**Background**

Chemistry laboratories pump solvent-laden apparatus with small oil-sealed pumps of 2 to 10 m³/h. Vapour spoils the oil, and oil drifts back into the apparatus. They need a bench-top glass cold trap with its own Dewar flask for liquid nitrogen, emptied after every run. We expect to sell 300 a year.

We are a scientific glassworks with lathes, annealing ovens, silvering and pump benches. Within reach are foundries, injection and rubber moulders, machine shops, sheet-metal, spinning and press shops, foam converters and painters.

**Goals**

- Hold at least 60 ml of liquid condensate before the gas passage closes, with the ice in view.
- Keep at least 150 mm² of gas passage throughout.
- Hold at least 0.9 litre of nitrogen around the trap, enough for a three-hour run without topping up.
- Allow topping up through a 15 mm spout while the trap stays connected.
- Let the trap be lifted out by hand to thaw, then dried at 110 °C.
- Let a broken flask be replaced without scrapping its casing.

**Constraints**

- The lines end in KF16 flanges to ISO 2861. The trap's two ports are coaxial, face outwards and lie 160 ± 0.5 mm apart over their faces.
- The trap works from 5 × 10⁻⁵ mbar to 1 bar overpressure. Tension in the glass stays below 7 MPa, the accepted long-term value.
- The nitrogen space never rises more than 1 mbar above the room, wherever loose parts have been pushed.
- The Dewar stands within a 150 mm circle. The whole unit is at most 420 mm high and 2 kg dry.
- Making cost is at most 250 euros, with at most 3,000 euros of tooling.

---

**What the trap has to swallow**

The pump draws through a body that hangs in nitrogen. Its outer walls see 1 bar inward in use and may see 1 bar outward. I make it of borosilicate 3.3, which shows the ice, resists solvents and stands both −196 °C and the drying oven.

I bring the gas in down a central tube and let it rise along the chilled wall to the pump arm. The other direction would put the pump's own suction tube just above the condensate. The body is Ø50 with a 2.5 wall. The dip tube is Ø20 with a 2 wall, which leaves 12.5 mm all round for ice. Its 16 mm bore gives 201 mm², and the arms have the same bore. The mouth stops 52.5 above the inside of the round bottom, so the room below it is 24 ml of hemisphere plus 48 ml of cylinder, 72 ml in all.

The head is flat, with R10 shoulders. As a plate held at its edge it sees 0.75 × 0.1 × 22.5² / 2.5² = 6.1 MPa, so I won't go thinner than 2.5.

The ports carry the KF16 face, recess and 15° back. A metal KF16 rim is 3 thick. In glass I make it 6, because bending stress at the root falls with the square of thickness, to a quarter. The price is a special clamp, with a groove of 6 + 3.9 + 3 = 12.9 mm.

**Room for the nitrogen**

A steel Dewar would survive knocks. But a 0.5 mm steel neck of Ø90 has 142 mm² of section and about thirteen times the conductivity of glass. Over 100 mm it leaks nearly 4 W. A 2 mm glass neck has 578 mm² and leaks about 1.2 W. Glass also stays in our own shop, which suits the cost aim.

The bore sets the volume. With Ø80 and the same depth, I get 1,079 ml of flask less 343 ml of trap, 736 ml. Another 33 mm of depth fits under the height limit and would bring that to 900, but the spacer round the trap's end would take some 50 of those. The trap would also have only 15 mm beside it, and its lean and play in the support ring take nearly 16 if the spacer is left out. Ø90 gives 1,355 − 343 = 1,012 ml up to the underside of the support ring, with 20 mm between trap and wall and 45 below. The spacer takes 51 ml, which leaves 961. Ø110 would hold about 1.6 litres, but at 149 mm across and about 2 kg it would use up nearly all the room and mass allowed.

The two flasks are 2 mm borosilicate, 8.5 apart, silvered on the gap faces and pumped out. The outer one, Ø115, must not buckle. As a long tube it holds 63,000 × 2³ / (4 × 0.96 × 56.5³) = 0.73 MPa, about seven times the air's load. Air also pushes the inner flask down with 0.1 × π × 45² = 636 N, and the rim carries that, so I gather the glass there to 4 mm.

Silver all round would hide the ice, so a strip down the front of both flasks is clear, 24 mm wide on the inner one. From a room at 22 °C that takes in at most 24 × 200 mm² × 0.43 mW/mm² = 2 W, which boils off 0.14 litre in three hours.

**Hanging the trap and still pouring**

The trap should lift out, so I push a hollow bead of Ø59 up from its wall and let that rest in a ring on the flask's rim. A one-piece ring with a pouring hole is the simplest idea. Between a bore of 52 and a spigot of 88 there are 18 mm, and a 15 mm hole leaves webs of 1.5. So the ring has to open.

Two equal halves lose as well. With one half out, the other is open to its full 52 mm, and a 50 mm body can slide out sideways into the glass. I split the ring at 225° and 135°. The throat of the larger segment is then about 48 mm, so the trap goes in only from above. The smaller segment is just a lid, and taking it off opens a gap of 20 mm beside the body, or 15.5 beside the bead.

Both are HDPE, which shrinks just over 2% down to nitrogen temperature. The 52 bore could reach 50.9 and still clear the body. The carrying segment is 22 deep, to guide the body. In the ring alone the trap can lean about 5° along the arms, which leaves about 4 mm to the flask after the ring's own 1 mm of play.

Towards the filler, or away from it, the ring alone would let the trap's end reach the glass. So an open HDPE spacer stands in the flask's round bottom. It is turned from bar to Ø86 with a 58 bore, and two slots 40 wide, milled across it, leave a low ring and four posts round the trap's end. Cold, it lets that end move about 8 of the 20 mm, and the ice shows between the posts. Its foot narrows to Ø66, where the bowl slopes at 47°, so that it doesn't wedge as it warms and grows.

The filler has a 56 bore, 0.5 mm clear of the bead above it. Its spigot is only 2 deep, so it draws out over the rounded rim at a slope of about 22° while the trap hangs still. The seams are 0.6 wide and serve as vents. At 300 a year a mould for each segment would use up the tooling money, so both are milled from plate. That asks for open outlines and a single step.

Nitrogen also lifts the trap. With the flask full it displaces about 343 ml, or 277 g, against roughly 345 g of glass. It stays seated by only some 70 g.

**Glass in a tin**

The flask needs a casing that can be opened. A deep-drawn can or a moulded shell needs large tools, so I roll 0.38 mm galvanised steel into a tube, laser weld it and lacquer it. Stainless would save the lacquer but costs more. A slot of 20 × 180, cut while the sheet is flat, faces the clear strip. Behind it stands a sleeve of 0.5 mm clear polycarbonate, its ends taped at the back, between the foam and the rubber ring. It closes the slot to fingers and splinters. The floor is a small spun tray, skirt down. It slips in with 0.1 a side and stops under a groove, and the shell's edge is rolled over its skirt.

A polyethylene foam pad with a round cup carries the flask. Flask, nitrogen, trap and ring come to about 2 kg, so 20 N on 4,070 mm² is 5 kPa, light work for foam. A Ø24 relief keeps the sealed pump tip free. The pad is routed from plank, cup and relief from one side.

At the top, an EPDM ring of L section is squeezed from 5.2 to 4.1 mm between glass and shell, and a groove in the shell bites it. It is the one piece that needs a mould, a plain compression mould. Pull it out and the flask lifts free.

**Putting it together**

The floor is seamed into the shell, the pad pushed down on it and the clear sleeve stood on the pad. The flasks are nested, fused at the rim and annealed, then silvered through the lower stem. With the pair on its side, a pool of dilute nitric acid 10 deep clears the strip on both gap faces, and the gap is rinsed. A pump tube is fused on, and the flask is baked, pumped and sealed. The insert goes into the cup with its strip to the slot, and the rubber ring is pressed in wet. The spacer follows by hand, one of its slots to the clear strip, then the carrying segment, the trap and the filler. Centring rings are bought and belong to the lines. Two clamps for glass flanges are bought and packed with each trap.

**Against the brief**

- Condensate: met, 72 ml. Ice in view: met while the trap hangs. The slot runs from 95 to 275 above the bench, and the room for the 72 ml from 102.5 to 155. The heat this lets in counts in the three-hour test.
- Gas passage: met in a trap free of ice, with 201 mm² at the narrowest. With 60 ml frozen in it isn't shown, and has to be measured; if under 150 is left, the body must widen.
- Nitrogen: met, 1,012 − 51 = 961 ml with the spacer in.
- Three-hour run: missed if the 60 ml is water. Freezing it out gives up 60 × 2.83 = 170 kJ, and the nitrogen takes 961 × 0.807 × 0.199 = 154. The flask must grow, which takes more than 2 kg with this casing, or you must agree to less water a run. With solvents, to be tested. Besides the vapour, I estimate 13 W when full and 5 W once the level is 50 mm lower, with 2 W for the clear strip in both.
- Topping up while connected: met for a 15 mm spout held at a slant, with about 19.5 mm between bead and rim. Straight down there are only 15.5.
- Lifting out and drying: met. The trap is some 345 g of glass, good for 150 °C, and dries without its ring.
- Flask replacement: met, by pulling the rubber ring: the flask is Ø115, and the shell Ø122 inside its groove.
- Ports: coaxial and 160 apart, met as drawn; the faces are ground to hold ± 0.5. KF16 is missed in one respect: the thick rim needs the clamp for glass flanges, and a metal one won't fit. So two of the right ones are packed with each trap, and their price belongs to the making cost. Please say whether that will do; until then it stays open.
- Vacuum, overpressure and 7 MPa: not shown, and to be tested. The head works out at 6.1 MPa from pressure alone, but I haven't worked out the arm joints, the flask's rim or the stress of chilling. That must be done before release.
- Nitrogen space below 1 mbar: not shown, and to be tested with frost. If the filler is pushed hard inwards the seams shut, and about 14 mm² is left under the bead with the trap plumb. At 13 W the gas is 0.06 l/s, or about 4 m/s there, which needs well under 1 mbar. But a heavy load of vapour can double the flow and frost can close the gap, so the filler needs a milled vent that no push can shut. It isn't in the model yet.
- Dewar circle: met, 129 mm over the rubber. Height: met, 375 mm. Mass: not shown. It's 1.74 kg so far; the two clamps may add 0.26 kg, which leaves nothing under 2 kg, and have yet to be weighed. If they're heavier, the casing must lose the difference.
- Cost and tooling: not costed. Rolled sheet, milled segments and routed foam serve both.

Three weak spots remain. A push on the trap towards the filler's side, or straight away from it, swings its end against the spacer. Without the spacer it can hit the flask and burst it, and the spacer slides out when the flask is tipped empty, so it must go back in before the trap, with one of its slots to the clear strip, or a post hides the lower ice. The leaflet packed with the trap says so. A leaflet can be missed, so the spacer still needs a catch to keep it in, which I haven't drawn. Please don't release the design before the spacer has been tried cold, with the trap pushed each way. And the trap sits lightly in full nitrogen. So the leaflet also has the lines supported and clamped on before filling. Last, air let into the chilled trap can leave liquid oxygen among the solvent, which may explode, or burst a closed trap as it warms. The leaflet must have the trap chilled only under vacuum, and vented as it thaws. The model colours the flasks silver all over and doesn't show their clear strip.

design.py (build123d, millimetres) builds the pieces and their assembly, and ends with product, the parts list, where each made piece names the folder of its shop programs. Its other words: bodies: what moves as one, the first standing still; joins: how the copies of a body hold; joints: a tree, each at 0 in the pose drawn; loose: taken away before the rest moves; order: each copy with the way it comes from, and how far; show: about six seconds of the product at work; set: formed after fitting; yearly: how many are made in a year; spec: the ratings, loads, sizes and flows of such a product; fills: oil, gas, sand, potting or vacuum in a vessel, not drawn.

FILE: design.py
"""Glass cold trap with two KF16 flanges, hung by a split ring in a cased Dewar flask."""
from math import radians, sin, tan

from build123d import *


# Casing
CASE_R, CASE_H = 62, 294
GROOVE_W, GROOVE_DEPTH, GROOVE_FROM_END, GROOVE_BLEND = 3, 0.6, 6, 0.8
SHEET = 0.38  # stock gauge
FLOOR_Z, FLOOR_BEND = 6.8, 1  # top of the recessed floor and its inside radius
FLOOR_PLAY = 0.1  # a side: the lacquered floor slips in, and the seaming roller closes the shell onto it
HEM_R, HEM_LEAN = 2 * SHEET, 9  # the shell's edge is rolled on past a half turn, until it bites the skirt
HEM_L = SHEET / sin(radians(HEM_LEAN))
CASE_IN_R = CASE_R - SHEET
FLOOR_R, FOOT_R = CASE_IN_R - FLOOR_PLAY, CASE_R - FLOOR_PLAY
SKIRT_H = FLOOR_Z - HEM_R
SLOT_W, SLOT_L, SLOT_Z = 20, 180, 185  # shows the ice, through the strip left clear of silver

# Dewar insert
RIM_Z, FLASK_R = 300, 57.5
MOUTH_R, DEWAR_DEPTH, FLASK_WALL = 45, 245, 2
RIM_WALL, RIM_TAPER = 4, 20  # glass gathered at the rim, which bears the air's load on the inner flask
STEM_R, STEM_L, STEM_BLEND = 5, 8, 4  # open stem, through which the gap is silvered and pumped
TIP_L = 12  # what is left of the pump tube once it is melted shut
RIM_ROLL = (FLASK_R - MOUTH_R) / 2
CROWN_R = MOUTH_R + RIM_ROLL
FLASK_H = DEWAR_DEPTH - MOUTH_R  # from the centre of the round bottoms to the rim
BOWL_Z = RIM_Z - FLASK_H
STEM_END = -FLASK_R - STEM_L

# Foam buffer and rubber mounting ring
BUFFER_R, BUFFER_H, RELIEF_R = 61, 50, 12
CUP_Z = BOWL_Z - FLOOR_Z
RUBBER_R, RUBBER_LIP, RUBBER_BEVEL = 64.5, 3, 2.5
RUBBER_LEG, RUBBER_LEAD = 11, 1
GUARD_WALL, GUARD_Z = 0.5, FLOOR_Z + BUFFER_H  # clear sleeve behind the slot, between foam and rubber
GUARD_H = CASE_H - RUBBER_LEG - GUARD_Z
GLASS_SQUEEZE, SHELL_SQUEEZE = 0.8, 0.25  # together a fifth of the leg, which is drawn unsqueezed

# Support ring
RING_R, RING_LIP, SEAM_GAP = 60, 5, 0.6
SPIGOT_R, RING_CHAMFER = 44, 0.5  # loose in the Dewar's mouth
CARRIER_H, CARRIER_BORE_R, SEAT = 22, 26, 1  # the long bore guides the trap, and stays free of the glass when chilled
FILLER_H, FILLER_BORE_R = 7, 28  # a shallow spigot keeps it on the rim, and its bore is free of the bead
FILLER_RISE = 22  # the slope at which it is drawn out over the rounded rim
FILLER_ARC = 135
CARRIER_ARC = 360 - FILLER_ARC
FILLER_AT = 180 + FILLER_ARC / 2  # one seam lies under the pump arm
RING_Z = RIM_Z + RING_LIP

# Spacer, which keeps the trap's end off the flask
SPACER_R, SPACER_BORE_R, SPACER_H = 43, 29, 65
SPACER_FOOT_R, SPACER_TAPER = 33, 20  # stands where the bowl is too flat to wedge it
SPACER_BASE, SPACER_GAP = 8, 40  # low ring, and the slots that leave four posts on it
SPACER_Z = BOWL_Z - (MOUTH_R ** 2 - SPACER_FOOT_R ** 2) ** 0.5

# Trap, with heights from the top of the support ring
BODY_R, BODY_WALL, HEAD_H, SHOULDER_R = 25, 2.5, 70, 10
BODY_L, DIP_GAP = 205, 55  # depth of the body, and the dip tube's mouth above its bottom
BEAD_R, BEAD_Z, BLEND = 4.5, 4, 2.5
ARM_R, ARM_Z, ARM_L, BORE_R = 11, 40, 80, 8
DIP_R, DIP_BEND, SEAL_BLEND = 10, 12, 1.5
DIP_END = DIP_GAP - BODY_L
KF_R, KF_TAPER = 15, 15  # KF16 flange, ISO 2861: 30 outside, back at 15 degrees
KF_RECESS_R, KF_RECESS_DEPTH = 8.6, 2.5  # ground for the lip of a KF16 centring ring
KF_RIM = 6  # the glass rim is twice as thick as a metal one, and takes the laminate clamp for glass flanges
KF_WEB, KF_METAL_RIM = 3.9, 3  # the line's centring ring and flange, which that clamp spans too
KF_BLEND = 1  # at the flange's root, inside the clamp's bore
KF_BACK = ARM_L - KF_RIM
KF_NECK = KF_BACK - (KF_R - ARM_R) * tan(radians(KF_TAPER))


def body_section(inset=0):
    """Half section of the trap's body, or of its room one wall further in."""
    bowl = BODY_R - BODY_L
    with BuildSketch() as section:
        with BuildLine():
            Polyline((-BODY_R, bowl), (-BODY_R, HEAD_H), (BODY_R, HEAD_H), (BODY_R, bowl))
            CenterArc((0, bowl), BODY_R, 180, 180)
        make_face()
        with Locations((-BODY_R, BEAD_Z), (BODY_R, BEAD_Z)):
            Circle(BEAD_R)
        fillet([v for v in section.vertices() if abs(abs(v.Y - BEAD_Z) - BEAD_R) < 0.01], BLEND)
        if inset:
            offset(amount=-inset)
        fillet(section.vertices().group_by(Axis.Y)[-1], SHOULDER_R)
        split(bisect_by=Plane.YZ)
    return section.sketch


def make_trap():
    """Body, bead, flanged arms and dip tube, fused into one. Vapour enters on +x, the pump draws on -x."""
    outside, room = body_section(), body_section(BODY_WALL)
    across = Plane.YZ.shift_origin((0, 0, ARM_Z))
    with BuildPart() as trap:
        with BuildSketch(Plane.XZ):
            add(outside)
        revolve()
        # Flanged arms, blended into the wall
        with BuildSketch(Plane.XY.offset(ARM_Z)) as arm:
            Polygon((0, 0), (ARM_L, 0), (ARM_L, KF_R), (KF_BACK, KF_R), (KF_NECK, ARM_R), (0, ARM_R), align=None)
            fillet(arm.vertices().sort_by_distance((KF_NECK, ARM_R))[0], KF_BLEND)
            mirror(about=Plane.YZ)
        revolve(axis=Axis(across.origin, across.z_dir))
        fillet(trap.edges(Select.LAST).filter_by(GeomType.BSPLINE), BLEND)
        with BuildSketch(Plane.XZ):
            add(room)
        revolve(mode=Mode.SUBTRACT)
        # Dip tube, ring-sealed through the wall
        with BuildLine() as path:
            FilletPolyline((BODY_R, 0, ARM_Z), (0, 0, ARM_Z), (0, 0, DIP_END), radius=DIP_BEND)
        for radius, mode in (DIP_R, Mode.ADD), (BORE_R, Mode.SUBTRACT):
            with BuildSketch(across.offset(BODY_R)):
                Circle(radius)
            sweep(path=path.wire(), mode=mode)
        # Bores of the arms, and recesses for the centring rings
        with Locations(*[Plane((side * ARM_L, 0, ARM_Z), z_dir=(side, 0, 0)) for side in (1, -1)]):
            CounterBoreHole(BORE_R, KF_RECESS_R, KF_RECESS_DEPTH, ARM_L - BODY_R + 2 * BODY_WALL)
        fillet(trap.edges().filter_by(GeomType.BSPLINE).filter_by(lambda e: Vector((e @ 0.5).X, (e @ 0.5).Y).length < BODY_R - 1), SEAL_BLEND)
    return trap.part


def ring_segment(arc, height, bore, seat=0):
    """A sector of the stepped support ring, about +x, its top on z = 0. The open seams vent the coolant."""
    with BuildPart() as segment:
        with BuildSketch(Plane.XZ) as section:
            Polygon((bore, -height), (SPIGOT_R, -height), (SPIGOT_R, -RING_LIP), (RING_R, -RING_LIP),
                    (RING_R, 0), (bore, 0), align=None)
            if seat:
                chamfer(section.vertices().group_by(Axis.Y)[-1].sort_by(Axis.X)[0], seat)  # for the bead
        revolve(revolution_arc=arc / 2)
        split(bisect_by=Plane.XZ.rotated((0, 0, arc / 2)).offset(SEAM_GAP / 2))
        mirror(about=Plane.XZ)
        chamfer(segment.faces().sort_by(Axis.Z)[0].edges(), RING_CHAMFER)  # lead-in round the spigot
    return segment.part


def make_carrying_segment():
    """Carries the trap alone. Its horns reach past the body's middle, and keep it centred while the filler is out."""
    return ring_segment(CARRIER_ARC, CARRIER_H, CARRIER_BORE_R, SEAT)


def make_filler_segment():
    """Lid of the filling gap. It comes off while the trap hangs in place with its lines clamped on."""
    return ring_segment(FILLER_ARC, FILLER_H, FILLER_BORE_R)


def make_spacer():
    """Low ring with four posts round the trap's end, open to the front for the view of the ice"""
    with BuildPart() as spacer:
        with BuildSketch(Plane.XZ):
            Polygon((SPACER_BORE_R, 0), (SPACER_FOOT_R, 0), (SPACER_R, SPACER_TAPER), (SPACER_R, SPACER_H),
                    (SPACER_BORE_R, SPACER_H), align=None)
        revolve()
        with Locations((0, 0, SPACER_BASE)):
            for length, width in (3 * SPACER_R, SPACER_GAP), (SPACER_GAP, 3 * SPACER_R):
                Box(length, width, SPACER_H, align=(Align.CENTER, Align.CENTER, Align.MIN), mode=Mode.SUBTRACT)
    return spacer.part


def flask_side(side):
    """Wall of the outer (1) or inner (-1) flask, thickening as it rolls over to the crown of the rim."""
    shoulder = FLASK_H - RIM_ROLL
    air, thin, thick = [CROWN_R + side * (RIM_ROLL - wall) for wall in (0, FLASK_WALL, RIM_WALL)]
    with BuildSketch() as section:
        with BuildLine():
            Polyline((air, shoulder), (air, 0), (thin, 0), (thin, shoulder - RIM_TAPER), (thick, shoulder))
            for radius in RIM_ROLL, RIM_ROLL - RIM_WALL:
                CenterArc((CROWN_R, shoulder), radius, 90, -side * 90)
            Line((CROWN_R, FLASK_H), (CROWN_R, FLASK_H - RIM_WALL))
        make_face()
    return section.sketch


def inner_flask_section():
    """Round bottom about the origin, and a flared mouth."""
    side = flask_side(-1)
    with BuildSketch() as section:
        Circle(MOUTH_R + FLASK_WALL)
        Circle(MOUTH_R, mode=Mode.SUBTRACT)
        split(bisect_by=Plane.XZ)
        split(bisect_by=Plane.YZ)
        add(side)
    return section.sketch


def outer_flask_section():
    """Round bottom about the origin with the open pump stem, and a mouth turned in."""
    side = flask_side(1)
    with BuildSketch() as section:
        Circle(FLASK_R)
        with Locations((0, -FLASK_R)):
            Rectangle(2 * STEM_R, 2 * (STEM_L + TIP_L))
        fillet(section.vertices().filter_by_position(Axis.Y, -FLASK_R, 1 - FLASK_R), STEM_BLEND)
        offset(amount=-FLASK_WALL, mode=Mode.SUBTRACT)
        split(bisect_by=Plane.ZX.offset(STEM_END))
        split(bisect_by=Plane.XZ)
        split(bisect_by=Plane.YZ)
        add(side)
    return section.sketch


def seal_off_tip_section():
    """Stub of the pump tube, hanging from the origin."""
    with BuildSketch() as section:
        SlotOverall(2 * TIP_L, 2 * STEM_R, rotation=90)
        offset(amount=-FLASK_WALL, mode=Mode.SUBTRACT)
        split(bisect_by=Plane.XZ)
        split(bisect_by=Plane.YZ)
    return section.sketch


def revolved(section):
    with BuildPart() as piece:
        with BuildSketch(Plane.XZ):
            add(section)
        revolve()
    return piece.part


def make_inner_flask():
    return revolved(inner_flask_section())


def make_outer_flask():
    return revolved(outer_flask_section())


def make_seal_off_tip():
    return revolved(seal_off_tip_section())


def make_buffer():
    """Foam pad with a cup for the flask and a relief round its tip"""
    with BuildPart() as buffer:
        with BuildSketch():
            Circle(BUFFER_R)
        extrude(amount=BUFFER_H)
        with Locations((0, 0, CUP_Z)):
            Sphere(FLASK_R, mode=Mode.SUBTRACT)
        Hole(RELIEF_R)
    return buffer.part


def make_guard():
    """Clear sheet, rolled to a sleeve and taped at the back"""
    with BuildPart() as guard:
        with BuildSketch():
            Circle(BUFFER_R)
            Circle(BUFFER_R - GUARD_WALL, mode=Mode.SUBTRACT)
        extrude(amount=GUARD_H)
    return guard.part


def make_mounting_ring():
    """The lip lies on the shell's edge at z = 0; the leg is squeezed between glass and shell, and steps in at the groove."""
    inside, outside = FLASK_R - GLASS_SQUEEZE, CASE_IN_R + SHELL_SQUEEZE
    toe = outside - GROOVE_DEPTH
    with BuildPart() as ring:
        with BuildSketch(Plane.XZ) as section:
            Polygon((inside, -RUBBER_LEG), (toe, -RUBBER_LEG), (toe, -GROOVE_FROM_END), (outside, RUBBER_LEAD - GROOVE_FROM_END),
                    (outside, 0), (RUBBER_R, 0), (RUBBER_R, RUBBER_LIP), (inside, RUBBER_LIP), align=None)
            chamfer(section.vertices().group_by(Axis.Y)[-1].sort_by(Axis.X)[-1], RUBBER_BEVEL)
            chamfer(section.vertices().group_by(Axis.Y)[0], RUBBER_LEAD)
        revolve()
    return ring.part


def make_shell():
    """Rolled sheet with two grooves: the lower one stops the floor, the upper one bites the rubber."""
    grooves = (FOOT_R, GROOVE_FROM_END), (CASE_R, CASE_H - GROOVE_FROM_END - GROOVE_W)
    with BuildPart() as shell:  # laser butt weld, flush, along the back
        with BuildSketch(Plane.XZ):
            with BuildLine() as outside:
                hem = CenterArc((FOOT_R - HEM_R, HEM_R), HEM_R, 180 - HEM_LEAN, 180 + HEM_LEAN)
                low, high = [SagittaArc((r, z), (CASE_R, z + GROOVE_W), GROOVE_DEPTH) for r, z in grooves]
                Line(hem @ 0 - (hem % 0) * HEM_L, hem @ 0)
                Line(hem @ 1, low @ 0)
                Line(low @ 1, high @ 0)
                Line(high @ 1, (CASE_R, CASE_H))
                fillet(outside.vertices().filter_by_position(Axis.Y, GROOVE_FROM_END - 1, CASE_H - 1), GROOVE_BLEND)
                offset(amount=SHEET, side=Side.LEFT)
            make_face()
        revolve()
        with BuildSketch(Plane.YZ):  # viewing slot, opposite the weld
            with Locations((0, SLOT_Z)):
                SlotOverall(SLOT_L, SLOT_W, rotation=90)
        extrude(amount=-2 * CASE_R, mode=Mode.SUBTRACT)
    return shell.part


def make_floor():
    """Shallow spun tray, fitted skirt down"""
    with BuildPart() as floor:
        with BuildSketch():
            Circle(FLOOR_R)
        extrude(amount=SKIRT_H)
        fillet(floor.edges().sort_by(Axis.Z)[0], FLOOR_BEND + SHEET)
        offset(amount=-SHEET, openings=floor.faces().sort_by(Axis.Z)[-1])
    return floor.part


if __name__ == "__main__":
    assembly = Compound(children=[
        Location((0, 0, 0), (0, 0, 90)) * make_shell(),  # Shell-1
        Location((0, 0, FLOOR_Z), (180, 0, 0)) * make_floor(),  # Floor-1
        Location((0, 0, FLOOR_Z)) * make_buffer(),  # Buffer-1
        Location((0, 0, GUARD_Z)) * make_guard(),  # Guard-1
        Location((0, 0, BOWL_Z)) * make_outer_flask(),  # Outer flask-1
        Location((0, 0, BOWL_Z)) * make_inner_flask(),  # Inner flask-1
        Location((0, 0, BOWL_Z + STEM_END)) * make_seal_off_tip(),  # Seal off tip-1
        Location((0, 0, CASE_H)) * make_mounting_ring(),  # Mounting ring-1
        Location((0, 0, SPACER_Z)) * make_spacer(),  # Spacer-1
        Location((0, 0, RING_Z), (0, 0, FILLER_AT - 180)) * make_carrying_segment(),  # Carrying segment-1
        Location((0, 0, RING_Z), (0, 0, FILLER_AT)) * make_filler_segment(),  # Filler segment-1
        Location((0, 0, RING_Z)) * make_trap(),  # Trap-1
    ])

UP, DOWN = [0, 0, 1], [0, 0, -1]
FILLER_WAY = list(Vector(1, 0, 0).rotate(Axis.Y, -FILLER_RISE).rotate(Axis.Z, FILLER_AT))
PORT_Z = RING_Z + ARM_Z
LIFT = BODY_L + CARRIER_H  # takes the trap clear of the Dewar
GLASS, CASE_STEEL = "borosilicate glass 3.3", "galvanised steel DX51D"

product = {
    "name": "Glass cold trap with Dewar flask",
    "yearly": 300,
    "pieces": {
        "Trap": {"folder": "trap", "material": GLASS, "finish": "clear"},
        "Carrying segment": {"folder": "carrying_segment", "material": "HDPE", "finish": "white plastic"},
        "Filler segment": {"folder": "filler_segment", "material": "HDPE", "finish": "white plastic"},
        "Spacer": {"folder": "spacer", "material": "HDPE", "finish": "white plastic"},
        # The silver lies only on the two faces of the vacuum gap and shows through the glass; the strip cleared of it isn't drawn
        "Inner flask": {"folder": "inner_flask", "material": GLASS, "finish": "silver"},
        "Outer flask": {"folder": "outer_flask", "material": GLASS, "finish": "silver"},
        "Seal off tip": {"folder": "seal_off_tip", "material": GLASS, "finish": "clear"},
        "Buffer": {"folder": "buffer", "material": "foam", "finish": "white plastic"},  # closed-cell polyethylene
        "Guard": {"folder": "guard", "material": "polycarbonate", "finish": "clear"},
        "Mounting ring": {"folder": "mounting_ring", "material": "rubber EPDM", "finish": "black rubber"},  # 40 Shore A
        "Shell": {"folder": "shell", "material": CASE_STEEL, "finish": "#0414d8 paint", "set": True},
        "Floor": {"folder": "floor", "material": CASE_STEEL, "finish": "#0414d8 paint"},
    },
    "bodies": {
        "dewar": ["Shell-1", "Floor-1", "Buffer-1", "Guard-1", "Outer flask-1", "Inner flask-1", "Seal off tip-1", "Mounting ring-1"],
        "spacer": ["Spacer-1"],
        "ring": ["Carrying segment-1"],
        "filler": ["Filler segment-1"],
        "trap": ["Trap-1"],
    },
    "joins": [
        ["Shell-1", "Floor-1", "crimp"],  # rolled seam
        ["Inner flask-1", "Outer flask-1", "weld"],  # fused in the flame round the rim, then annealed as one
        ["Seal off tip-1", "Outer flask-1", "weld"],  # the pump tube, fused to the stem
        ["Mounting ring-1", "Shell-1", "press"],  # pushed in wet; it holds by its squeeze
        ["Mounting ring-1", "Outer flask-1", "press"],
    ],
    # Trap, segments and spacer rest by their weight, and are taken away by hand.
    "joints": [
        {"name": "spacer lift", "type": "slide", "on": "dewar", "moves": "spacer", "at": [0, 0, SPACER_Z], "axis": UP,
         "range": [0, SPACER_H], "loose": True},
        {"name": "ring lift", "type": "slide", "on": "dewar", "moves": "ring", "at": [0, 0, RIM_Z], "axis": UP,
         "range": [0, LIFT], "loose": True},
        {"name": "trap lift", "type": "slide", "on": "ring", "moves": "trap", "at": [0, 0, RING_Z], "axis": UP,
         "range": [0, LIFT], "loose": True},
        {"name": "filler out", "type": "slide", "on": "dewar", "moves": "filler", "at": [0, 0, RIM_Z], "axis": FILLER_WAY,
         "range": [0, RING_R], "loose": True},
    ],
    "order": [
        {"put": ["Shell-1"]},
        {"put": ["Floor-1"], "from": DOWN, "travel": 20},
        {"put": ["Buffer-1"], "from": UP, "travel": RIM_Z},
        {"put": ["Guard-1"], "from": UP, "travel": RIM_Z},
        # The fused pair is annealed, then silvered through the stem. The pump tube goes on open, and is melted shut under vacuum.
        {"group": "insert", "steps": [
            {"put": ["Outer flask-1"]},
            {"put": ["Inner flask-1"], "from": UP, "travel": RIM_Z},
            {"put": ["Seal off tip-1"], "from": DOWN, "travel": 20}]},
        {"put": ["@insert"], "from": UP, "travel": RIM_Z},
        {"put": ["Mounting ring-1"], "from": UP, "travel": 30},
        {"put": ["Spacer-1"], "from": UP, "travel": RIM_Z},
        {"put": ["Carrying segment-1"], "from": UP, "travel": 30},
        {"put": ["Trap-1"], "from": UP, "travel": LIFT},
        {"put": ["Filler segment-1"], "from": FILLER_WAY, "travel": RING_R},
    ],
    "show": [
        {"move": {"filler out": RING_R}, "seconds": 1.3},
        {"move": {"filler out": 0}, "seconds": 1.3},
        {"move": {"trap lift": LIFT}, "seconds": 1.7},
        {"move": {"trap lift": 0}, "seconds": 1.7},
    ],
    "fills": [{"in": "Inner flask-1", "of": "liquid nitrogen", "litres": 0.95},
              {"in": "Outer flask-1", "of": "vacuum", "litres": 0.66}],  # the gap between the flasks
    "spec": {
        "size": [2 * ARM_L, 2 * RUBBER_R, RING_Z + HEAD_H], "grams": 1740,
        # Both ports are the glass form of KF16: standard face, recess and taper on a thicker rim and neck
        "mates": [["Trap-1", "KF16 flange", [side * ARM_L, 0, PORT_Z], [side, 0, 0]] for side in (1, -1)],
        "line_clamp": {"kind": "two-plate laminate clamp for glass KF16, not the metal one",
                       "groove": KF_RIM + KF_WEB + KF_METAL_RIM, "flanks": KF_TAPER, "bore": 2 * (ARM_R + 1)},
        "vacuum": ["Trap-1"], "mbar": 5e-5, "bar": 1,
        "range_c": [-196, 150],  # the wetted glass; the trap is baked by itself, out of its ring
        "limits_c": {"support ring and spacer": [None, 100], "casing, mounting ring and buffer": [-10, 60]},
        "wetted": ["Trap-1", "Inner flask-1"], "meets": ["water vapour", "solvent vapour", "liquid nitrogen"],
        "loads": [{"in": "Trap-1", "bar": 1}],
        "flows": [{"of": "gas", "bar": 1, "in": [ARM_L - KF_RIM, 0, PORT_Z], "out": [KF_RIM - ARM_L, 0, PORT_Z], "bore": 2 * BORE_R}],
    },
}
